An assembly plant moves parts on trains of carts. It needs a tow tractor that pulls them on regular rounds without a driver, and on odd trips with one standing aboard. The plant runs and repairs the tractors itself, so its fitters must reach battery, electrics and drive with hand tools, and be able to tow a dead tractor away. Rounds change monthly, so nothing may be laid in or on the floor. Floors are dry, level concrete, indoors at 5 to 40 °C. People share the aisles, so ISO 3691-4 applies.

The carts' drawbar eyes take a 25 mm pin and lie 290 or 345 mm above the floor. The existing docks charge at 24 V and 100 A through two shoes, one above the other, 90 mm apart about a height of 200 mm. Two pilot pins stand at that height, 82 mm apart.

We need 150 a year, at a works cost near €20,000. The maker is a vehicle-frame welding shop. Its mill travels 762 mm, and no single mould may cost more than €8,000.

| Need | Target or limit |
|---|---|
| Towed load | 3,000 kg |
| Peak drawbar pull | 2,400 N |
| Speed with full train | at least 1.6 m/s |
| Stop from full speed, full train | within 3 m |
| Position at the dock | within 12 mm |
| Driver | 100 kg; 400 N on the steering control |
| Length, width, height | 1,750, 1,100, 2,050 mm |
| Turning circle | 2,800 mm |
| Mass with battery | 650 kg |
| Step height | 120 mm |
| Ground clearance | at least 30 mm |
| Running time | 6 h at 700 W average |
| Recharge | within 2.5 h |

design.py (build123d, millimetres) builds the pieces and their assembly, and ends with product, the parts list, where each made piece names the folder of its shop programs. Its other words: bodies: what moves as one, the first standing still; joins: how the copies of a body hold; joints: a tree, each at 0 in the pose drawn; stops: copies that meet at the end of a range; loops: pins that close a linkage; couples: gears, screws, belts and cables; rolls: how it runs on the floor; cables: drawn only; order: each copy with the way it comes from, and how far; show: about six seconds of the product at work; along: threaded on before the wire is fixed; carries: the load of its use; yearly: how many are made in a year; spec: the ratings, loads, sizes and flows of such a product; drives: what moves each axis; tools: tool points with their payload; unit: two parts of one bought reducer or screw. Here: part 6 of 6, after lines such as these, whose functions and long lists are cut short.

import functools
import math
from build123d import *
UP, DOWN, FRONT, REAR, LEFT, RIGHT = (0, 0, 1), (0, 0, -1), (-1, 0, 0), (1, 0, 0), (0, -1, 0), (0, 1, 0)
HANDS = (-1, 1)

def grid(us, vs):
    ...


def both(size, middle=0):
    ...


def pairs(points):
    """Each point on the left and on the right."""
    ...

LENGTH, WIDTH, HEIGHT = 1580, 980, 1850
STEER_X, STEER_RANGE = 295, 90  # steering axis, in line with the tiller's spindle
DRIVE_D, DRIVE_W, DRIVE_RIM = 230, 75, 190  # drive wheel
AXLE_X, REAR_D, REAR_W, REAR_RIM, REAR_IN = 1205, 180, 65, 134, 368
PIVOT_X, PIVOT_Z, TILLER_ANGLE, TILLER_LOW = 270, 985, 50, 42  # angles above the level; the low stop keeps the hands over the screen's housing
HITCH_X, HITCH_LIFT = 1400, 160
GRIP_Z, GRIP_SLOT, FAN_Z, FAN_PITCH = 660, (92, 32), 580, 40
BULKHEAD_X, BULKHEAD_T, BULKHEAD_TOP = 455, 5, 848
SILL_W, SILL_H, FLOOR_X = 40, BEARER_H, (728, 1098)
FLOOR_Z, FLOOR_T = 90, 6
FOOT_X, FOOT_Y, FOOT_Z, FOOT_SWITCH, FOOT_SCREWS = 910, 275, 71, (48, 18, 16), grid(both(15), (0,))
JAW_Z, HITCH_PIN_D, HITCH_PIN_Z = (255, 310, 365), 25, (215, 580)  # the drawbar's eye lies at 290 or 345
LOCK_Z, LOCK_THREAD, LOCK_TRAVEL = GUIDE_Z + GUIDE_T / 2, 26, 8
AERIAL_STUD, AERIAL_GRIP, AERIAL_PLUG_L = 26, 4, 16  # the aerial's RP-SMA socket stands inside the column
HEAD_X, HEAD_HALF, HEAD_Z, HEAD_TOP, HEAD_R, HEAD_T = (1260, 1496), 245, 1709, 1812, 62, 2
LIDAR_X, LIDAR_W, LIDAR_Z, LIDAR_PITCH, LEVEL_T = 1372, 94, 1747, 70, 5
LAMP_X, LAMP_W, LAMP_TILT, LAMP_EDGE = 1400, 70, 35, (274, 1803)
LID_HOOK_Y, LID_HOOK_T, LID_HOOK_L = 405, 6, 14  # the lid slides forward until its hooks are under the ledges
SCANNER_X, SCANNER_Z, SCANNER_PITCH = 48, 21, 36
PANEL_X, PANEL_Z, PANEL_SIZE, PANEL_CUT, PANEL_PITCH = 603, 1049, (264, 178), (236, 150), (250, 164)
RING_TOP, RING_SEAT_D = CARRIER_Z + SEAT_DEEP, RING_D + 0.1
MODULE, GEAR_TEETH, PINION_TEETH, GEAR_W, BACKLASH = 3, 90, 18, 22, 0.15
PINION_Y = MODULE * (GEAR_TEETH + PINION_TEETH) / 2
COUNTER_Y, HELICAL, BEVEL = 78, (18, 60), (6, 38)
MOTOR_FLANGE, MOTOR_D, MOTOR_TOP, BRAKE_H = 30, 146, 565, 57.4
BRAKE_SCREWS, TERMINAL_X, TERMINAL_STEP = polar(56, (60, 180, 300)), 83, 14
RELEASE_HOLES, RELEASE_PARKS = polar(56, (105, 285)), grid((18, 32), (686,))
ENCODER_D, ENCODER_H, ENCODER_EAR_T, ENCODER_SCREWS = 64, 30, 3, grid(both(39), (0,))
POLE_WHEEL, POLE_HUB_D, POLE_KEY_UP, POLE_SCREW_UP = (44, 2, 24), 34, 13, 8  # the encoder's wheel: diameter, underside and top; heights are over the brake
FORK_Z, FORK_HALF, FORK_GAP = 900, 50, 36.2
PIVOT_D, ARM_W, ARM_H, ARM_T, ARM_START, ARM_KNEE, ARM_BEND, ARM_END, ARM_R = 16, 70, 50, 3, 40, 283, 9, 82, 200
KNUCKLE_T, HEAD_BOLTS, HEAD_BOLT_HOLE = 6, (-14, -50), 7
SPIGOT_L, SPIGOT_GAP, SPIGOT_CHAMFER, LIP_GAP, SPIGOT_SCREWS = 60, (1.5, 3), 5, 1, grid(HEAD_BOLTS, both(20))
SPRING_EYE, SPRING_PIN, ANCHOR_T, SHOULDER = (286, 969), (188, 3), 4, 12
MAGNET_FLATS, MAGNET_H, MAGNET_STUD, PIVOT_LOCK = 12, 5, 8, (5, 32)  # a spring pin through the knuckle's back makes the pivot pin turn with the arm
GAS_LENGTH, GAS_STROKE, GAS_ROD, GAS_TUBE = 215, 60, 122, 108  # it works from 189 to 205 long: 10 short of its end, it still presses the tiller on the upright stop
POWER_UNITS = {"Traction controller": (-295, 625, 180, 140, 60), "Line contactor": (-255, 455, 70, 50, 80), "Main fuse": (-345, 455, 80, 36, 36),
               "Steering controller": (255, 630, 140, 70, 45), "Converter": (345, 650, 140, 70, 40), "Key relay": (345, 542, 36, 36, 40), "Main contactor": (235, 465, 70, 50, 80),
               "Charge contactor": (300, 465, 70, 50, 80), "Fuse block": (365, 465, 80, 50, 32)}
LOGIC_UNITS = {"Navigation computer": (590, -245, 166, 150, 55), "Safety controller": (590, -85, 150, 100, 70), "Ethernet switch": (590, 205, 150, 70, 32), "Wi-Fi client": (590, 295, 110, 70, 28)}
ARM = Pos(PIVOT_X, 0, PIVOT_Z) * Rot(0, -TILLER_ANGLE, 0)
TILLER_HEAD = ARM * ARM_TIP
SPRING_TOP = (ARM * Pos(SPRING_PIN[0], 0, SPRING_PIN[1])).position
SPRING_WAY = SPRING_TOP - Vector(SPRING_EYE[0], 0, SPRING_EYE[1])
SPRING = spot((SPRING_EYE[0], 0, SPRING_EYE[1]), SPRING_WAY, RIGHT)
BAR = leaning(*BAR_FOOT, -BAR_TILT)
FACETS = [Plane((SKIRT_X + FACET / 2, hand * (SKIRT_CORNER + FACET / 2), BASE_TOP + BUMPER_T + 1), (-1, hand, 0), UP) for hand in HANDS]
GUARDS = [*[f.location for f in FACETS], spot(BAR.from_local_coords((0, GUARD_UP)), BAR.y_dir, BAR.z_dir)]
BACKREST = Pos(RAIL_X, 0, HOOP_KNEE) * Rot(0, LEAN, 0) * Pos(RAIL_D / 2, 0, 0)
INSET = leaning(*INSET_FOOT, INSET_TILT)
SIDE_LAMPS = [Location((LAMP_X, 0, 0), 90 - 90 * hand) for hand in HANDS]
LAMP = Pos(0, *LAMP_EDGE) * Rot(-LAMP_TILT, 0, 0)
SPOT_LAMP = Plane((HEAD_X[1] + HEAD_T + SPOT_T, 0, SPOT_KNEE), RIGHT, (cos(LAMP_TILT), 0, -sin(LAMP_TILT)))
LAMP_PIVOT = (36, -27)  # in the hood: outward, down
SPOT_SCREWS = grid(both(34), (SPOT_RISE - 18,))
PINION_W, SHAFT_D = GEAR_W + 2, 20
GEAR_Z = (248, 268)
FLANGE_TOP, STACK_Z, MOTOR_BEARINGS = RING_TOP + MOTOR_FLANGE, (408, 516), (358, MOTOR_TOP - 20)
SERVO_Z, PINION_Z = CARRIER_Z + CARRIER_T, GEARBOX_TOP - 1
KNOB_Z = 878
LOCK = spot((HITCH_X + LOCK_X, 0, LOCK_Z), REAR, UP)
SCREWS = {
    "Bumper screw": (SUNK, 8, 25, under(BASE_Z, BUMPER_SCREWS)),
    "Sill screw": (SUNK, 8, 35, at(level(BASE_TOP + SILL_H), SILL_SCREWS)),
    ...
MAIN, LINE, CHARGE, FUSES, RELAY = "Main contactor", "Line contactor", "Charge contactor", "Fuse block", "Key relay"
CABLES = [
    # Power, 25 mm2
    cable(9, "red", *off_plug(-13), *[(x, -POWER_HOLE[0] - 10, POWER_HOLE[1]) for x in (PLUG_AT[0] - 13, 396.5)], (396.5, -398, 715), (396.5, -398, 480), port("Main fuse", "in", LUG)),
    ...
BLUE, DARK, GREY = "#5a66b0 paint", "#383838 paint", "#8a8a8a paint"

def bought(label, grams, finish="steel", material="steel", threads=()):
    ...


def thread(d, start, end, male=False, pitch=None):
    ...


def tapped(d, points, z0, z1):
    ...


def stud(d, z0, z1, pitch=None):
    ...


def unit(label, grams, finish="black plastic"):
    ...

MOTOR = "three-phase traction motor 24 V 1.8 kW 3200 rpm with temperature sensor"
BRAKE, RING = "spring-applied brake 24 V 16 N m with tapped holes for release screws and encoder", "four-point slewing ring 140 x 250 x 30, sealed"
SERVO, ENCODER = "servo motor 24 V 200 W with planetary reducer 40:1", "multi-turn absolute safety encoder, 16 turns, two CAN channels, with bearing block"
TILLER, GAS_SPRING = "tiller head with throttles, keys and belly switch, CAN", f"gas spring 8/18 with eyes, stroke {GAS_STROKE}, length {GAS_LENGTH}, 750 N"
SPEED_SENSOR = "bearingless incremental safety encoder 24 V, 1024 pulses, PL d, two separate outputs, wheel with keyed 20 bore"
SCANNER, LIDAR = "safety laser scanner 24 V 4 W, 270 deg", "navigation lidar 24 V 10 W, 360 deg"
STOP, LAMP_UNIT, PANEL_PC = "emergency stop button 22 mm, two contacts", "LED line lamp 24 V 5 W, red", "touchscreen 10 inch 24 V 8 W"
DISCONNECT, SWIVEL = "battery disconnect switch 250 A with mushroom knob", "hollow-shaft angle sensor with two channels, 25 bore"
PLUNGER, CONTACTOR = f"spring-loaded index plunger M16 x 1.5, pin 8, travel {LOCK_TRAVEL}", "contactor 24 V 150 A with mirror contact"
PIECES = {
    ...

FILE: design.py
    "Motor housing": bought(MOTOR, 4650, "aluminium", "aluminium", tapped(6, BRAKE_SCREWS, MOTOR_TOP, MOTOR_TOP - 14)),
    "Motor stator": bought(MOTOR, 7900, "copper"), "Motor rotor": bought(MOTOR, 4900), "Motor bearing inner": bought(MOTOR, 45), "Motor bearing outer": bought(MOTOR, 85),
    "Brake body": bought(BRAKE, 3400, "zinc steel", threads=tapped(4, ENCODER_SCREWS, BRAKE_H, BRAKE_H - 9) + tapped(5, RELEASE_HOLES, 25, 18)), "Brake disc": bought(BRAKE, 300, "blackened steel"),
    "Release screw": {"bought": "{} M{}x{}".format(*SCREWS["Release screw"][:3]), "finish": "#d8202a paint"},
    "Motor encoder": unit(SPEED_SENSOR, 190, "aluminium"),
    "Encoder wheel": bought(SPEED_SENSOR, 70, "aluminium", "aluminium", thread(4, (-POLE_HUB_D / 2, 0, POLE_SCREW_UP), (-SHAFT_D / 2, 0, POLE_SCREW_UP))),
    "Steering servo": bought(SERVO, 3300, "black paint", "aluminium"), "Servo shaft": bought(SERVO, 240, threads=tapped(6, [(0, 0)], PINION_Z + 0.5, PINION_Z + 17)),
    "Steering encoder": bought(ENCODER, 850, "aluminium", "aluminium"), "Encoder shaft": bought(ENCODER, 240, threads=tapped(6, [(0, 0)], PINION_Z + 0.5, PINION_Z + 17)),
    "Limit switch": bought("inductive proximity switch M8, 24 V, senses at 2", 14, "nickel", "brass", stud(8, 0, 34, 1)),
    # Tiller
    "Swivel sensor": unit(SWIVEL, 160), "Sensor hub": bought(SWIVEL, 30, "aluminium", "aluminium", thread(4, (17, 0, 5), (12.5, 0, 5))),
    "Tilt sensor": unit("touchless Hall angle sensor 24 V, two channels, PL d", 25, "aluminium"),
    "Tilt magnet": bought("screw-in position magnet M6 for a touchless angle sensor", 6, "brass", "brass", stud(6, 0, -MAGNET_STUD)),
    "Gas spring rod": bought(GAS_SPRING, 50, "chrome"), "Gas spring tube": bought(GAS_SPRING, 130, "black paint"),
    "Tiller head": bought(TILLER, 970, "#8a8a8a plastic", "PA6-GF30"),
    "Head adapter": bought(TILLER, 330, "#3a2a24 paint", "aluminium", [t for x in HEAD_BOLTS for t in thread(6, (x, ARM_T - ARM_W / 2, 0), (x, ARM_T - ARM_W / 2 + 16, 0))]
                           + tapped(6, SPIGOT_SCREWS, ARM_T - ARM_H / 2, ARM_T - ARM_H / 2 + 16)),
    "Head gland": bought(TILLER, 2, "black plastic", "PA6"),
    **{name: bought(TILLER, 230, "#707070 plastic", "PA6-GF30") for name in ("Left grip", "Right grip")},
    **{name: bought(TILLER, 45, "#d8202a plastic", "PA6") for name in ("Left throttle", "Right throttle")},
    "Horn key": bought(TILLER, 8, "#f08010 plastic", "PA6"), "Belly pad": bought(TILLER, 50, "#f08010 plastic", "PA6"), "Head key": bought(TILLER, 3, "white plastic", "PA6"),
    # Sensors, lamps and controls
    "Scanner base": bought(SCANNER, 120, "#1f6fb5 paint", "aluminium", tapped(4, pairs([(0, SCANNER_PITCH / 2)]), 0, 9)), "Scanner optic": unit(SCANNER, 40),
    "Lidar base": bought(LIDAR, 650, "#6a6a6a paint", "aluminium", tapped(5, grid(both(LIDAR_PITCH / 2), both(LIDAR_PITCH / 2)), 0, 10)), "Lidar optic": unit(LIDAR, 200),
    "Camera": bought("camera module, USB 5 V 1 W", 70, "black plastic", "aluminium", tapped(3, grid((0,), both(12)), 0, 7)),

    "Side lamp": bought(LAMP_UNIT, 240, DARK, "aluminium",
                        [t for hand in HANDS for t in thread(5, (hand * (LAMP_W / 2 - HEAD_T), *LAMP_PIVOT), (hand * (LAMP_W / 2 - HEAD_T - 9), *LAMP_PIVOT))]),
    "Side lens": bought(LAMP_UNIT, 8, "#6a0a0e plastic", "PC"),
    "Spot lamp": bought("LED warning spot 24 V 6 W, blue", 420, DARK, "aluminium", tapped(5, SPOT_SCREWS, 0, 9)),
    "Sounder": unit("voice sounder 24 V 5 W", 180), "Lamp junction": unit("self-adhesive junction box with lever terminals", 25),
    "Aerial": bought("stub aerial 2.4 and 5.8 GHz with long RP-SMA bulkhead socket", 17, "black plastic", "brass", stud(6, 0, -AERIAL_STUD, 0.75)),
    "Aerial plug": bought("angled RP-SMA crimp plug", 6, "brass", "brass", thread(6, (0, 0, 0), (0, 0, AERIAL_GRIP), pitch=0.75)),
    "Stop body": bought(STOP, 40, "#c8c8c8 plastic", "PA6", stud(22, 0, -12, 1)), "Stop head": bought(STOP, 8, "#d8202a plastic", "PA6"), "Stop collar": bought(STOP, 2, "#e8dc3c plastic", "PA6"),
    "Stop nut": bought("panel nut M22 x 1", 3, "black plastic", "PA6", thread(22, (0, 0, 0), (0, 0, 6), pitch=1)),
    "Selector": bought("selector switch 22 mm, three positions, two contacts each", 45, "stainless steel", threads=stud(22, 0, -14, 1)),
    "Key switch": bought("panel key switch 22 mm, 2 positions, maintained, 3 NO", 60, "stainless steel", threads=stud(22, 0, -14, 1)),
    **{name: bought("panel nut M22 x 1", 3, "black plastic", "PA6", thread(22, (0, 0, 0), (0, 0, 6), pitch=1)) for name in ("Selector nut", "Key switch nut")},
    "Push button": bought("ring-lit push button 19 mm, 24 V", 22, "stainless steel", threads=stud(19, 0, -16, 1)),
    "Button nut": bought("panel nut M19 x 1", 3, "nickel", "brass", thread(19, (0, 0, 0), (0, 0, 3), pitch=1)),
    "Touchscreen": bought(PANEL_PC, 1100, "black paint", "aluminium", tapped(4, grid(both(PANEL_PITCH[0] / 2), both(PANEL_PITCH[1] / 2)), 0, 5.5)),
    "Screen glass": bought(PANEL_PC, 75, "#d8dce0 plastic", "glass"),
    "Document clip": unit("self-adhesive document clip", 35),
    "Disconnect": bought(DISCONNECT, 520, "black plastic", "PA6-GF30", tapped(5, pairs([(0, 24)]), 0, -11) + stud(8, KNOB_Z - BULKHEAD_TOP, KNOB_Z - BULKHEAD_TOP + 10)),
    "Disconnect knob": bought("mushroom knob 60, M8, red", 35, "#d8202a plastic", "PA6", tapped(8, [(0, 0)], 0, 12)),
    "Fan": bought("axial fan 50 x 50 x 15, 24 V 2 W, 21 m3/h", 28, "black plastic", "PBT-GF30", tapped(4, grid(both(FAN_PITCH / 2), both(FAN_PITCH / 2)), 0, -15)),
    "Fan plug": unit("two-pole plug and socket on a self-adhesive base", 5),
    "Foot switch": bought("plunger safety switch, two contacts, trips at 2 of its 8 travel, resets at 1.5", 60, "black plastic", "zinc",
                          [t for u, _ in FOOT_SCREWS for t in thread(4, (u, -FOOT_SWITCH[1] / 2, 0), (u, FOOT_SWITCH[1] / 2, 0))]),
    # Supply and controllers
    "Battery": bought("LiFePO4 battery 24 V 200 Ah in a steel case, with management board, protection and thermistors", 60000, "black paint"),
    "Battery plug": bought("battery plug DIN 43589 160 A with pilot pins", 420, "grey plastic", "PP"),
    "Battery catch": bought("spring latch with flange and knob, bevelled bolt 10, travel 14", 100, "zinc steel"),
    "Traction controller": unit("AC motor controller 24 V 250 A with key input, precharge and brake output", 1700), **{name: unit(CONTACTOR, 430) for name in (MAIN, LINE, CHARGE)},
    "Main fuse": unit("slow fuse 150 A in its holder", 110), "Fuse block": unit("fuse block 25 A, 15 A, 5 A and 1 A with return bar", 120),
    "Key relay": unit("timer relay 24 V 70 A, 30 s off delay, with a 1 A fuse for its key and a wake input", 70),
    "Steering controller": unit("steering servo controller 24 V 30 A with safe torque off", 480), "Converter": unit("isolated converter 24 V to 24 V 150 W", 520, "aluminium"),
    "Navigation computer": unit("fanless navigation computer 24 V 35 W with inertial sensor", 1500, "black paint"),
    "Safety controller": unit("safety controller 24 V 5 W, PL d, with relay outputs, encoder inputs and CAN gateway", 520, "yellow plastic"), "Ethernet switch": unit("Ethernet switch 24 V 4 W with PoE", 350, "black paint"),
    "Wi-Fi client": unit("Wi-Fi client 2.4 and 5.8 GHz, PoE 4 W", 220, "black paint"),
}


def each(name, count=None):
    return [f"{name}-{k + 1}" for k in range(count or len(SCREWS[name][3]))]


def one(*names):
    return [name if name[-1].isdigit() or name[0] == "@" else f"{name}-1" for name in names]


def join(kind, host, *others):
    return [[*one(other, host), kind] for other in others]


def put(way, travel, *names):
    return {"put": one(*names), "from": [round(v, 4) for v in Vector(way).normalized()], "travel": travel}


def along(names, *moves):
    return {"put": one(names) if isinstance(names, str) else names, "path": [list(move) for move in moves]}


def start(*names):
    return {"put": one(*names)}


def group(name, *steps):
    return {"group": name, "steps": list(steps)}


def fasten(name, chosen=None):
    """One step for each way that the screws of a kind point."""
    ways = {}
    for k, place in enumerate(SCREWS[name][3]):
        if chosen is None or k in chosen:
            ways.setdefault(tuple(round(v, 4) for v in Plane(place).z_dir), []).append(f"{name}-{k + 1}")
    return [put(way, SCREWS[name][2] + 2, *copies) for way, copies in ways.items()]


SIDES, SEATS = ((1, LEFT), (2, RIGHT)), each("Spring seat", 8)
JOINS = [
    # The chassis is MAG welded
    *join("weld", "Base plate", "Bulkhead", "Bay wall", "Left side plate", "Right side plate", "Axle housing",
          *[c for name in ("Floor bearer", "Tray bearer", "Carrier web", "Skirt lug", "Axle plate", "Floor stop", "Switch lug", "Ballast") for c in each(name, 2)], *SEATS[:4]),
    *join("weld", "Floor", *SEATS[4:]),
    *join("weld", "Bulkhead", "Ledge-1", "Ledge-2", "Left side plate", "Right side plate", "Head bar", *each("Carrier web", 2), *each("Bulkhead rib", 2)),
    *join("weld", "Head bar", *each("Bulkhead rib", 2)), *join("weld", "Bulkhead rib", "Lead bracket"),
    *join("weld", "Bay wall", "Ledge-3", "Ledge-4", "Left side plate", "Right side plate"),
    *join("weld", "Battery tray", *each("Tray bearer", 2)), *join("weld", "Deck lid", *each("Lid hook", 2)),
    *join("weld", "Left side plate", "Skirt lug-1", "Lid ledge-1", "Lifting lug-1", "Lifting lug-2", *each("Door stop", 2)),
    *join("weld", "Right side plate", "Skirt lug-2", "Lid ledge-2", "Lifting lug-3", "Lifting lug-4"),
    *join("weld", "Axle housing", "Rear wall", "Spine", *each("Rear panel", 2), *each("Rear cheek", 2), *each("Axle plate", 2)),
    *join("weld", "Rear wall", "Rear beam", "Spine", *each("Rear cheek", 2)), *join("weld", "Rear beam", "Mast shelf", *each("Rear cheek", 2)),  # no bead on the beam's top beside the outer slots
    *join("weld", "Spine", "Mast shelf", *each("Rear panel", 2), *each("Hitch backing", 2)),
    *join("weld", "Skirt plate", "Hood keeper", *each("Hood tab", 2)), *join("weld", "Head plate", *each("Hood bracket", 2)), *join("weld", "Hitch plate", "Hitch guide", *each("Hitch jaw", 3)),
    *join("weld", "Hoop", "Left hand rail", "Right hand rail", "Backrest frame", "Rail plug-1", "Rail plug-2"),
    *join("weld", "Left hand rail", "Rail plug-3"), *join("weld", "Right hand rail", "Rail plug-4"),
    *join("weld", "Mast column", "Mast back", "Mast foot", "Mast tongue"), *join("weld", "Mast tongue", "Mast back", *each("Tongue nut", 4)), *join("weld", "Head floor", "Neck", "Head band"),
    *join("weld", "Head band", "Head roof", *each("Lamp hood", 2)), *join("weld", "Head cover", "Spot bracket"),
    *join("weld", "Tiller arm", "Tiller knuckle", "Tiller heel", *each("Arm bush", 2)), *join("weld", "Tiller knuckle", "Tiller heel"), *join("weld", "Crossbar", "Crossbar top"),
    *join("weld", "Charging box", "Charging box lid"), *join("weld", "Screen housing", "Screen roof", "Screen floor"),
    *[j for k in (1, 2, 3) for j in join("weld", f"Guard tub-{k}", f"Guard floor-{k}")],
    *[j for k in (1, 2) for j in join("press", f"Axle plate-{k}", f"Stub axle-{k}")
      + join("press", f"Rear hub-{k}", f"Wheel bearing outer-{2 * k - 1}", f"Wheel bearing outer-{2 * k}")],
    *join("glue", "Drive wheel", "Drive tyre"), *[j for k in (1, 2) for j in join("glue", f"Rear hub-{k}", f"Rear tyre-{k}")],
    *join("press", "Hitch pin", "Retainer pin"), *join("press", "Battery tray", *each("Tray nut", 4)), *join("press", "Bay wall", *each("Lid nut", 2)),
    *join("press", "Head band", *each("Head nut", 4)), *join("press", "Screen back", *each("Screen nut", 4)),
    *join("press", "Spindle housing", "Spindle bearing outer", "Top bearing outer", *each("Swivel stop", 2)), *join("press", "Spindle", "Spindle bearing inner", "Top bearing inner"),
    *[j for k in (1, 2) for j in join("press", f"Carrier pin-{k}", "Drive carrier", f"Carrier web-{k}")],
    *join("press", "Tiller fork", *each("Pivot bush", 2)), *join("press", "Spring pin", *each("Arm bush", 2)), *join("press", "Pivot lock pin", "Tiller knuckle", "Pivot pin"),
    *join("press", "Tiller fork", "Fork clamp"), *join("press", "Spindle", "Spindle bush"),
    *join("magnet", "Door", *each("Door magnet", 4)), *join("snap", "Lead guide", "Guide grommet"),
    *[j for spring in each("Floor spring", 4) for j in join("rests", spring, "Floor") + join("rests", "Base plate", spring)],
    *join("press", "Battery", "Battery plug"),  # its sprung contacts hold it, and it pulls out by hand
    *join("snap", "Bulkhead", "Power grommet", "Harness edge guard"), *join("snap", "Skirt plate", "Skirt edge guard"), *join("snap", "Crossbar top", "Camera grommet"),
    *join("snap", "Deck lid", "Screen grommet"), *join("snap", "Lead bridge", "Lead clamp-1"), *join("snap", "Lead bracket", "Lead clamp-2"),
    *join("snap", "Left side plate", "Skirt grommet-1"), *join("snap", "Right side plate", "Skirt grommet-2"), *join("snap", "Crossbar", "Crossbar grommet"),
    *join("snap", "Head band", *each("Lamp grommet", 2)), *join("snap", "Head cover", "Spot grommet"), *join("glue", "Door", "Grip cup"),
    *[j for k in (1, 2) for j in join("glue", f"Side lamp-{k}", f"Side lens-{k}")],
    *join("glue", "Inset tape", "Hood", "Inset"), *join("glue", "Front deck", "Tiller collar"), *join("glue", "Deck lid", "Document clip"), *join("glue", "Backrest board", "Backrest"),
    *join("glue", "Head band", "Sounder"), *join("glue", "Head floor", "Lamp junction"), *join("glue", "Battery tray", *each("Slide strip", 2)),
    *join("glue", "Battery clamp", "Clamp pad"), *join("glue", "Logic shelf", "Fan plug"),
    # Screws without a lock nut go in with medium-strength thread lock
]

GEARBOX_PARTS = ["Gearbox case", "Input bearing", *each("Counter bearing", 2), "Inner axle bearing", "Outer axle bearing", "Axle seal"]
HEAD_PARTS = ["Tiller head", "Head adapter", "Head gland", "Left grip", "Right grip", "Left throttle", "Right throttle", "Horn key", "Belly pad", *each("Head key", 6)]
BODIES = {
    "chassis": one("Base plate"),
    "drive unit": one(*GEARBOX_PARTS, "Steering gear", "Slewing inner", "Motor housing", "Motor stator", *each("Motor bearing outer", 2), *each("Motor bolt"), "Stop arm",
                      *each("Stop arm bolt"), "Brake body", *each("Release screw"), "Motor encoder", *each("Encoder screw"), "Lead bridge", "Lead clamp-1", *each("Brake screw")),
    "drive wheel": one("Gearbox output", "Drive wheel", "Drive tyre", *each("Wheel bolt")),
    "counter shaft": one("Gearbox counter"),
    "rotor": one("Motor rotor", "Gearbox input", "Brake disc", "Encoder wheel", "Encoder wheel screw", *each("Motor key", 3), *each("Motor bearing inner", 2)),
    "servo pinion": one("Servo shaft", "Pinion-1", "Pinion key-1", "End washer-1", "Pinion screw-1"),
    "encoder pinion": one("Encoder shaft", "Pinion-2", "Pinion key-2", "End washer-2", "Pinion screw-2"),
    **{body: one(f"Rear hub-{k}", f"Rear tyre-{k}", f"Wheel bearing outer-{2 * k - 1}", f"Wheel bearing outer-{2 * k}") for k, body in ((1, "left wheel"), (2, "right wheel"))},
    "tiller post": one("Spindle", "Spindle bearing inner", "Top bearing inner", "Circlip", "Sensor hub", "Hub screw", "Swivel arm", *each("Swivel arm screw"), "Tiller fork", *each("Fork screw"),
                       *each("Anchor screw"), "Spring anchor", "Shoulder screw", "Shoulder nut", *each("Pivot bush", 2), "Front buffer", "Buffer screw", "Rear buffer", "Tilt sensor",
                       *each("Tilt sensor screw"), "Fork clamp", "Spindle bush"),
    "tiller arm": one("Tiller knuckle", "Tiller heel", "Tiller arm", "Pivot pin", "Pivot lock pin", "Tilt magnet", "Spring pin", *each("Arm bush", 2), *HEAD_PARTS, *each("Tiller head screw")),
    "spring rod": one("Gas spring rod"), "spring tube": one("Gas spring tube"),
    "hitch pin": one("Hitch pin", "Retainer pin", "Ball knob"), "plunger": one("Plunger pin"),
}


def hinge(name, parent, child, point, axis, **more):
    return {"name": name, "type": "hinge", "on": parent, "moves": child, "at": list(point), "axis": list(axis), **more}


JOINTS = [
    hinge("steering", "chassis", "drive unit", (STEER_X, 0, RING_TOP), UP, range=list(both(STEER_RANGE))),
    hinge("traction", "drive unit", "drive wheel", (STEER_X, 0, DRIVE_D / 2), LEFT),
    hinge("counter shaft", "drive unit", "counter shaft", (STEER_X, COUNTER_Y, GEAR_Z[0]), UP),
    hinge("rotor", "drive unit", "rotor", (STEER_X, 0, STACK_Z[0]), UP),
    hinge("servo pinion", "chassis", "servo pinion", (STEER_X, PINION_Y, PINION_Z), UP),
    hinge("encoder pinion", "chassis", "encoder pinion", (STEER_X, -PINION_Y, PINION_Z), UP),
    *[hinge(name, "chassis", name, (AXLE_X, hand * (REAR_IN + REAR_W / 2), REAR_D / 2), LEFT) for name, hand in (("left wheel", -1), ("right wheel", 1))],
    hinge("tiller swivel", "chassis", "tiller post", (STEER_X, 0, FORK_Z), UP, range=list(both(STEER_RANGE)), holds_by=one("Friction ring", "Swivel arm")),
    hinge("tiller tilt", "tiller post", "tiller arm", (PIVOT_X, 0, PIVOT_Z), LEFT, range=[TILLER_LOW - TILLER_ANGLE, 90 - TILLER_ANGLE],
          holds_by=one("Gas spring tube", "Gas spring rod")),
    hinge("spring eye", "tiller post", "spring rod", (SPRING_EYE[0], 0, SPRING_EYE[1]), LEFT),
    {"name": "spring stroke", "type": "slide", "on": "spring rod", "moves": "spring tube", "at": list(SPRING.position), "axis": list(SPRING_WAY.normalized()),
     "range": [round(length - SPRING_WAY.length, 1) for length in (GAS_LENGTH - GAS_STROKE, GAS_LENGTH)]},
    {"name": "hitch lock", "type": "slide", "on": "chassis", "moves": "plunger", "at": list(LOCK.position), "axis": list(REAR), "range": [0, LOCK_TRAVEL], "holds_by": one("Plunger body", "Plunger pin")},
    {"name": "hitch", "type": "slide", "on": "chassis", "moves": "hitch pin", "at": [HITCH_X, 0, JAW_Z[2]], "axis": list(UP), "range": [0, HITCH_LIFT], "after": {"hitch lock": LOCK_TRAVEL},
     "holds_by": one("Plunger pin", "Hitch pin")},
]

ARM_WAY, HEAD_WAY, LEVEL_NUTS = Plane(ARM).x_dir, Plane(TILLER_HEAD).x_dir, each("Levelling nut", 12)
ORDER = [
    # Chassis weldment
    start("Base plate"), put(UP, 30, *each("Carrier web", 2), *each("Ballast", 2), *each("Switch lug", 2), *SEATS[:4]), put(REAR, 30, "Bulkhead"), put(FRONT, 60, "Head bar"), put(FRONT, 60, *each("Bulkhead rib", 2)), put(FRONT, 60, "Lead bracket"),
    put(UP, 30, *each("Floor bearer", 2), *each("Floor stop", 2)), put(UP, 30, *each("Tray bearer", 2)), group("tray", start("Battery tray"), put(DOWN, 10, *each("Tray nut", 4))), put(UP, 30, "@tray"),
    put(REAR, 40, "Ledge-1", "Ledge-2"), group("bay wall", start("Bay wall"), put(FRONT, 40, "Ledge-3", "Ledge-4", *each("Lid nut", 2))), put(UP, 820, "@bay wall"),
    group("left side", start("Left side plate"), put(RIGHT, 30, *each("Door stop", 2))), put(LEFT, 300, "@left side"), put(RIGHT, 300, "Right side plate"), put(UP, 200, *each("Skirt lug", 2)),
    put(UP, 140, *each("Axle plate", 2)), put(UP, 140, "Axle housing"), put(UP, 30, "Rear wall"),
    group("spine", start("Spine"), put(FRONT, 130, *each("Hitch backing", 2))), put(REAR, 140, "@spine"), put(UP, 50, "Rear beam"), put(UP, 30, "Mast shelf"),
    *[put(way, 30, f"Rear cheek-{k}") for k, way in SIDES], put(REAR, 130, *each("Rear panel", 2)),
    *[put(-Vector(way), 50, f"Lid ledge-{k}", f"Lifting lug-{2 * k - 1}", f"Lifting lug-{2 * k}") for k, way in SIDES],
    # What is screwed from beneath goes on while the bare frame hangs by its lugs
    put(FRONT, 720, "Bumper"), *fasten("Bumper screw"), put(DOWN, 20, "Earth strap"), *fasten("Strap screw"), put(UP, 20, *each("Slide strip", 2)),
    *[put(-face.x_dir, 15, f"Skirt grommet-{k}") for k, face in enumerate(FACETS, 1)], put(FRONT, 12, "Power grommet", "Harness edge guard"), put(UP, 12, "Lead clamp-2"),
    # Rear wheels and hitch
    *[step for k, way in SIDES for step in (
        put(way, 100, f"Stub axle-{k}"), *[along(f"{name}-{k}", Vector(way) * -70, (0, 0, -110)) for name in ("Axle washer", "Axle bolt")],
        group(f"wheel {k}", start(f"Rear hub-{k}"), put(way, 70, f"Rear tyre-{k}"), put(-Vector(way), 25, f"Wheel bearing inner-{2 * k - 1}", f"Wheel bearing outer-{2 * k - 1}"),
              put(way, 50, f"Bearing spacer-{k}"), put(way, 25, f"Wheel bearing inner-{2 * k}", f"Wheel bearing outer-{2 * k}")),
        put(way, 70, f"@wheel {k}"), put(way, 20, f"Wheel cap-{k}"))], *fasten("Cap screw"),
    group("hitch", start("Hitch plate"), put(REAR, 30, "Hitch guide", *each("Hitch jaw", 3)), put(UP, 370, "Hitch pin"), put(RIGHT, 60, "Retainer pin"), put(UP, 25, "Ball knob"),
          put(REAR, 40, "Plunger body", "Plunger pin")),
    put(REAR, 40, "@hitch"), *fasten("Hitch bolt"),
    # The drive is built on its carrier, and goes in from the front
    group("motor", start("Motor housing", "Motor stator", "Motor rotor", *each("Motor bearing inner", 2), *each("Motor bearing outer", 2)), put(REAR, 20, *each("Motor key", 2)),
          put(UP, 90, "Brake body", "Brake disc"), put(REAR, 20, "Motor key-3"), put(UP, 35, "Motor encoder", "Encoder wheel"), put(FRONT, 26, "Encoder wheel screw"), *fasten("Encoder screw"),
          put(UP, 35, "Lead bridge"), *fasten("Brake screw"), *fasten("Release screw"), put(UP, 12, "Lead clamp-1")),
    group("drive wheel", start("Drive wheel"), put(LEFT, 80, "Drive tyre")),
    *[group(case, start(case, shaft), put(way, 20, f"Pinion key-{k}"), put(DOWN, 30, f"Pinion-{k}"), put(DOWN, 10, f"End washer-{k}"), *fasten("Pinion screw", [k - 1]))
      for k, case, shaft, way in ((1, "Steering servo", "Servo shaft", LEFT), (2, "Steering encoder", "Encoder shaft", RIGHT))],
    group("drive unit", start(*GEARBOX_PARTS, "Gearbox input", "Gearbox counter", "Gearbox output"), put(LEFT, 150, "@drive wheel"), *fasten("Wheel bolt"), put(UP, 45, "Steering gear"),
          put(UP, 40, "Slewing inner", "Slewing outer"), put(UP, 30, "Drive carrier"), *fasten("Ring bolt"), put(UP, 70, "@motor"), *fasten("Motor bolt"), put(REAR, 60, "Stop arm"),
          *fasten("Stop arm bolt"), put(UP, 100, "@Steering servo"), put(UP, 100, "@Steering encoder"), *fasten("Servo screw"), put(UP, 30, *each("Stop sleeve", 2)),
          put(FRONT, 130, "Limit bracket"), *fasten("Stop bolt"), put(UP, 45, *each("Limit switch", 2)), put(UP, 40, *each("Limit nut", 2))),
    put(FRONT, 330, "Traction panel", "Steering panel"), *fasten("Panel screw"), put(FRONT, 20, *each("Cable cleat", 2), "Tiller cleat"), *fasten("Cleat screw"),
    along("@drive unit", (-35, 0, 0), (0, 0, 85), (-450, 0, 0)), put(UP, 35, *each("Carrier pin", 2)), *fasten("Carrier bolt"),
    # Electrics
    put(FRONT, 30, *POWER_UNITS), *fasten("Power unit screw"),
    put(UP, 60, "Battery clamp-2"), *fasten("Clamp screw", [2, 3]),
    group("shelf", start("Logic shelf"), put(UP, 20, *each("Board post", 4)), put(UP, 20, "IO board"), *fasten("Board screw"), put(UP, 30, *LOGIC_UNITS), *fasten("Logic unit screw"),
          put(UP, 15, "Fan plug")),
    put(UP, 340, "@shelf"), *fasten("Shelf screw"),
    # Tiller
    group("spindle", start("Spindle"), put(DOWN, 130, "Swivel arm"), *fasten("Swivel arm screw"), put(DOWN, 15, "Spindle bush")),
    group("head plate", start("Head plate"), put(DOWN, 30, *each("Hood bracket", 2)), put(DOWN, 30, "Cover bracket"), *fasten("Bracket screw"), put(DOWN, 45, "Disconnect"), *fasten("Disconnect screw"),
          put(UP, 70, "Spindle housing"), *fasten("Housing screw"), put(UP, 30, *each("Swivel stop", 2)), put(UP, 20, "Top bearing inner", "Top bearing outer"),
          put(UP, 15, "Friction ring"), put(UP, 125, "@spindle"),
          put(DOWN, 50, "Spindle bearing inner", "Spindle bearing outer"), put(DOWN, 40, "Circlip"), put(DOWN, 40, "Swivel sensor", "Sensor hub"), put(REAR, 10, "Hub screw"),
          put(DOWN, 20, "Lead guide"), *fasten("Sensor screw"), put(RIGHT, 8, "Guide grommet")),
    put(UP, 150, "@head plate"), *fasten("Head plate screw"),
    group("deck", start("Front deck"), put(UP, 20, "Tiller collar")), put(UP, 60, "@deck"), *fasten("Deck screw"), put(UP, 20, "Disconnect knob"),
    group("skirt", start("Skirt plate"), put(REAR, 20, *each("Hood tab", 2)), put(UP, 20, "Hood keeper"), put(FRONT, 15, "Skirt edge guard")), along("@skirt", (0, 0, 22), (-150, 0, 0)),
    *fasten("Skirt screw"),
    # Tiller fork and arm. The gas spring is bolted to its anchor; the arm slides over it and is pinned to it.
    group("anchor", start("Spring anchor"), put(RIGHT, 20, "Gas spring rod", "Gas spring tube"), put(RIGHT, 30, "Shoulder screw"), put(LEFT, 10, "Shoulder nut")),
    group("fork", start("Tiller fork"), put(RIGHT, 15, "Pivot bush-1"), put(LEFT, 15, "Pivot bush-2"), put(UP, 15, "Rear buffer"), put(UP, 25, "Fork clamp")),
    put(UP, 20, "@fork"), *fasten("Fork screw"), put(UP, 110, "@anchor"), *fasten("Anchor screw"),
    group("arm", start("Tiller arm"), put(-ARM_WAY, 20, "Tiller knuckle"), put(-Plane(ARM).z_dir, 20, "Tiller heel"), *[put(way, 35, f"Arm bush-{k}") for k, way in SIDES]),
    put(ARM_WAY, 270, "@arm"), put(LEFT, 75, "Spring pin"), put(LEFT, 105, "Pivot pin"), put(Plane(ARM).z_dir, 35, "Pivot lock pin"), put(FRONT, 50, "Front buffer"), *fasten("Buffer screw"),
    put(RIGHT, 12, "Tilt magnet"), put(RIGHT, 12, "Tilt sensor"), *fasten("Tilt sensor screw"),
    put(HEAD_WAY, 80, *HEAD_PARTS), *fasten("Tiller head screw"),
    # Charging box, crossbar and scanners
    group("charging box", start("Charging box"), put(UP, 20, "Charging box lid")), put(FRONT, 30, "@charging box"), *fasten("Box screw"), put(FRONT, 110, *each("Box post", 2)),
    group("crossbar", start("Crossbar"), put(UP, 20, "Crossbar top"), put(UP, 50, "Stop body-1", "Stop head-1", "Stop collar-1"), put(UP, 50, "Stop body-2", "Stop head-2", "Stop collar-2"),
          put(DOWN, 45, *each("Stop nut", 2)), put(-BAR.z_dir, 12, "Crossbar grommet"), put(BAR.y_dir, 60, "Camera stalk"), *fasten("Stalk screw"), put(UP, 10, "Camera grommet"),
          put(FRONT, 20, "Camera"), *fasten("Camera screw")),
    put(FRONT, 450, "@crossbar"), *fasten("Crossbar bolt"),
    *[step for k, guard in enumerate(map(Plane, GUARDS), 1) for step in (
        group(f"guard {k}", start(f"Guard floor-{k}"), put(guard.x_dir, 100, f"Guard tub-{k}"), put(guard.z_dir, 40, f"Scanner base-{k}", f"Scanner optic-{k}"),
              *fasten("Scanner screw", [2 * k - 2, 2 * k - 1]), put(-guard.x_dir, 100, f"Guard back-{k}"), *fasten("Tub screw", [2 * k - 2, 2 * k - 1])),
        put(guard.x_dir, 30, f"@guard {k}"))], *fasten("Guard screw"),
    group("contacts", start("Insulator"), put(FRONT, 15, *each("Charging plate", 2), *each("Pilot contact", 2)), *fasten("Contact screw"), *fasten("Pilot screw"), *fasten("Pilot terminal screw"),
          *fasten("Terminal screw"), *[put(REAR, 40, *each(name, 2)) for name in ("Terminal sleeve", "Terminal lug", "Terminal washer", "Terminal nut", "Pilot nut")]),
    put(FRONT, 50, "@contacts"), put(FRONT, 15, *each("Insulator washer", 2)), *fasten("Insulator screw"),
    # Hood, steering cover and lid go on last over the finished harness, and come off by screws that are reached from outside
    group("hood", start("Hood"), put(INSET.z_dir, 20, "Inset tape"), put(INSET.z_dir, 20, "Inset")),
    along("@hood", (0, 0, 55), (-112, 0, 0), (0, 0, -55), (-320, 0, 0)), *fasten("Hood screw"), along("Steering cover", (-20, 0, 0), (0, 0, 4), (-250, 0, 0)), *fasten("Cover screw"),
    group("screen back", start("Screen back"), put(REAR, 8, "Screen nut-1", "Screen nut-2"), put(FRONT, 8, "Screen nut-3", "Screen nut-4"), put(RIGHT, 40, "Key switch"),
          put(LEFT, 40, "Key switch nut")),
    group("screen", start("Screen housing"), put(UP, 20, "Screen roof"), put(DOWN, 30, "Screen floor"), put(LEFT, 45, "Touchscreen", "Screen glass"), *fasten("Touchscreen screw"),
          put(LEFT, 45, "Selector", *each("Push button", 5)), put(RIGHT, 45, "Selector nut", *each("Button nut", 5))),
    group("lid", start("Deck lid"), put(DOWN, 20, *each("Lid hook", 2)), put(UP, 20, "@screen"), *fasten("Screen foot screw"), put(UP, 14, "Screen grommet"), put(RIGHT, 50, "@screen back"), *fasten("Screen back screw"),
          put(UP, 20, "Document clip")),
    along("@lid", (LID_HOOK_L + 2, 0, 0), (0, 0, 80)), *fasten("Lid screw"),
    # Platform. The floor's tongues slide under the axle housing, and it is lowered onto its springs. The switches are then set through the windows in the base.
    *[put(way, 50, f"Sill-{k}") for k, way in SIDES], *fasten("Sill screw"), put(UP, 30, *each("Foot switch", 2), *each("Floor spring", 4)), *fasten("Foot switch screw"),
    group("floor", start("Floor"), put(DOWN, 10, *SEATS[4:])),
    {**along("@floor", (-25, 0, 0), (0, 0, 100), (0, -900, 0)), "turn": {"at": [FLOOR_X[1] + 1, 0, FLOOR_Z + FLOOR_T], "axis": list(RIGHT), "angle": 30}},
    # Rails, backrest and mast
    group("rails", start("Hoop"), put(LEFT, 20, "Left hand rail"), put(RIGHT, 20, "Right hand rail"), put(DOWN, 25, *each("Rail plug", 4)), put(REAR, 20, "Backrest frame")),
    put(UP, 45, "@rails"),
    *[step for bolt, washer in zip(each("Rail bolt"), each("Rail washer", 4)) for step in (group(bolt.lower(), start(bolt), put(UP, 22, washer)), put(DOWN, 22, "@" + bolt.lower()))],
    group("backrest", start("Backrest board"), put(-Plane(BACKREST).x_dir, 20, "Backrest")), put(-Plane(BACKREST).x_dir, 50, "@backrest"), *fasten("Backrest screw"),
    group("column", start("Mast column"), put(REAR, 70, "Mast foot"), put(REAR, 20, "Mast back"), put(UP, 20, "Mast tongue"),
          put(RIGHT, 12, "Tongue nut-1", "Tongue nut-2"), put(FRONT, 12, "Tongue nut-3", "Tongue nut-4")), put(UP, 30, "@column"), *fasten("Mast bolt"),
    group("lidar", start("Levelling plate"), put(UP, 20, "Lidar base", "Lidar optic"), *fasten("Lidar screw")),
    group("head cover", start("Head cover"), put(REAR, 20, "Spot bracket"), put(FRONT, 8, "Spot grommet"), put(SPOT_LAMP.z_dir, 20, "Spot lamp"), *fasten("Spot lamp screw")),
    group("mast head", start("Head floor"), put(DOWN, 20, "Neck"), put(UP, 115, "Head band"), put(FRONT, 8, *each("Head nut", 4)), put(UP, 30, "Head roof"), *[put(way, 20, f"Lamp hood-{k}") for k, way in SIDES],
          *[put(way, 8, f"Lamp grommet-{k}") for k, way in SIDES],
          along("Sounder", (60, 0, 0), (0, 0, -7), (190, 0, 0)), put(REAR, 140, "Lamp junction"), *fasten("Post screw"),
          put(UP, 110, *LEVEL_NUTS[:4]), put(UP, 90, *LEVEL_NUTS[4:8]), put(UP, 85, "@lidar"), put(UP, 80, *LEVEL_NUTS[8:]),
          *[put(Plane(place * LAMP).y_dir, 60, f"Side lamp-{k}", f"Side lens-{k}") for k, place in enumerate(SIDE_LAMPS, 1)], *fasten("Side lamp screw"),
          put(REAR, 20, "@head cover"), *fasten("Head cover screw")),
    put(UP, 160, "@mast head"), *fasten("Neck screw"), put(LEFT, 30, "Aerial"),
    along("Aerial plug", (0, 30, 0), (0, 0, -65), (50, 0, 0)), put(REAR, 10, "Mast hatch"), *fasten("Hatch screw"),
    # Battery and door
    put(LEFT, 790, "Battery"), group("clamp", start("Battery clamp-1"), put(DOWN, 10, "Clamp pad")), put(UP, 30, "@clamp"), *fasten("Clamp screw", [0, 1]), put(UP, 50, "Battery plug"),
    put(UP, 40, "Battery catch"), *fasten("Catch screw"),
    put(LEFT, 20, *each("Door magnet", 4)), *fasten("Magnet screw"), group("door", start("Door"), put(RIGHT, 20, "Fan", "Grip cup"), *fasten("Fan screw")), put(LEFT, 40, "@door"),
]

# Supply: one 24 V rail from the 200 Ah battery, through plug, 150 A slow fuse and disconnect, in 25 mm2.
#   On and off: the key relay (70 A) lies between disconnect and fuse block, so steering, converter and the traction controller's key input are dead without the key, and so are all contactors.
#     One contact of the key switch closes the relay; two tell the safety controller, which stops the drives at once and has the computer shut down in the relay's 30 s.
#     The dock's pilot voltage holds the relay too, so that the tractor charges with the key out; the drives then stay barred.
#   Traction, 95 A rated and 240 A for 10 s: main and line contactor in series, traction controller. A 5 A key lead precharges it, so both contactors close without a spark.
#     Three phases, the brake lead (1.2 A) and two encoder leads of torsion-rated cable hang in a loop between two clamps.
#   Steering, 10 A rated and 22 A peak: 25 A fuse, steering controller; a hybrid lead to the servo, and leads to the angle encoder and both limit switches.
#   Logic, isolated 24 V, 6 A: 15 A fuse, converter, IO board, which feeds computer, safety controller, switch and screen and drives fan, lamps, sounder and charge contactor.
#   Charging, 100 A: plates, charge contactor, disconnect, main fuse. The dock puts 24 V on the pilot contacts and its charging voltage on the plates (sensed through a 1 A fuse);
#     the board's two series switches close the contactor only with both present and on the computer's word, so metal across the nose closes nothing.
#   Safety inputs, each on two channels: stop buttons, corner scanners, either foot switch, selector, reset button, key switch, swivel sensor, tilt sensor, motor encoder and steering encoder;
#     and the mirror contacts of all three contactors, which bar the next start after a weld, and travel while charging.
#   Safety outputs: one channel drops the main contactor, the other the line contactor, and a contact of each lies in the brake's lead.
#     Steering stays powered until standstill, 3 s at most; then its safe torque off opens. With the tiller upright or on its low stop, manual travel is braked.
#   CAN: battery, IO board, safety controller and computer in one line, with 120 ohms in battery and computer and a TVS array at both of the board's sockets; the gateway joins both drives and the tiller head to it.
#   Lidar, tilted scanner and Wi-Fi client take 24 V from the switch over their Ethernet leads; camera and screen reach the computer.
product = {
    "name": "Stand-on autonomous tow tractor",
    "yearly": 150,
    "pieces": PIECES,
    "bodies": BODIES,
    "joins": JOINS,
    "joints": JOINTS,
    "stops": [*[{"joint": "tiller swivel", "at": hand * STEER_RANGE, "between": one("Swivel arm", f"Swivel stop-{k}")} for k, hand in enumerate(HANDS, 1)],
              {"joint": "tiller tilt", "at": TILLER_LOW - TILLER_ANGLE, "between": one("Tiller heel", "Rear buffer")},
              {"joint": "tiller tilt", "at": 90 - TILLER_ANGLE, "between": one("Tiller knuckle", "Front buffer")},
              {"joint": "hitch", "at": 0, "between": one("Retainer pin", "Hitch jaw-3")}, {"joint": "hitch", "at": HITCH_LIFT, "between": one("Retainer pin", "Hitch guide")}],
    "loops": [{"between": ["spring tube", "tiller arm"], "at": list(SPRING_TOP), "axis": list(LEFT)}],
    "couples": [*[{"follows": name, "drive": "steering", "ratio": -GEAR_TEETH / PINION_TEETH, "between": one(f"Pinion-{k}", "Steering gear")}
                  for k, name in enumerate(("servo pinion", "encoder pinion"), 1)],
                {"follows": "counter shaft", "drive": "traction", "ratio": BEVEL[1] / BEVEL[0], "between": one("Gearbox counter", "Gearbox output"), "unit": True},
                {"follows": "rotor", "drive": "counter shaft", "ratio": -HELICAL[1] / HELICAL[0], "between": one("Gearbox input", "Gearbox counter"), "unit": True}],
    "drives": [{"joint": "traction", "by": one("Motor stator", "Motor rotor"), "rated": 105, "peak": 300, "speed": 900, "brake": True},  # the tyre grips for about 2240 N of pull
               {"joint": "steering", "by": one("Steering servo", "Servo shaft"), "rated": 108, "peak": 200, "speed": 90}],
    "rolls": {"along": list(FRONT), "wheels": [["traction", "Drive tyre-1"], ["left wheel", "Rear tyre-1"], ["right wheel", "Rear tyre-2"]], "driven_by": "traction"},
    "tools": [{"on": "Floor-1", "at": [sum(FLOOR_X) / 2, 0, FLOOR_Z + FLOOR_T], "payload_kg": 100}],  # the rider; the 3000 kg run on their own wheels
    "carries": [{"on": one("Floor"), "newtons": 1000}, {"on": one("Hitch pin"), "newtons": 2400, "way": list(REAR)}],
    "cables": CABLES,
    "order": ORDER,
    "show": [{"move": {"hitch lock": LOCK_TRAVEL}, "seconds": 0.2}, {"move": {"hitch": HITCH_LIFT}, "seconds": 0.5}, {"move": {"hitch": 0, "tiller tilt": 40}, "seconds": 0.6},
             {"move": {"hitch lock": 0}, "seconds": 0.2}, {"light": True, "move": {"traction": 360}, "seconds": 1.5}, {"move": {"tiller tilt": 0}, "seconds": 0.6},
             {"move": {"tiller swivel": 50, "steering": 50}, "seconds": 0.8}, {"move": {"tiller swivel": -50, "steering": -50}, "seconds": 1.1},
             {"move": {"tiller swivel": 0, "steering": 0}, "seconds": 0.7}, {"move": {"traction": 0}, "seconds": 1.3}],
    "spec": {"size": [LENGTH, WIDTH, HEIGHT], "grams": 641000, "volts": 24, "watts": 700, "run_hours": 6,
             "loads": [{"on": "Hitch pin-1", "newtons": 2400, "way": list(REAR), "at": [HITCH_X, 0, 290]},
                       {"joint": "tiller tilt", "newtons": 400}, {"joint": "tiller swivel", "newtons": 400}]},
}
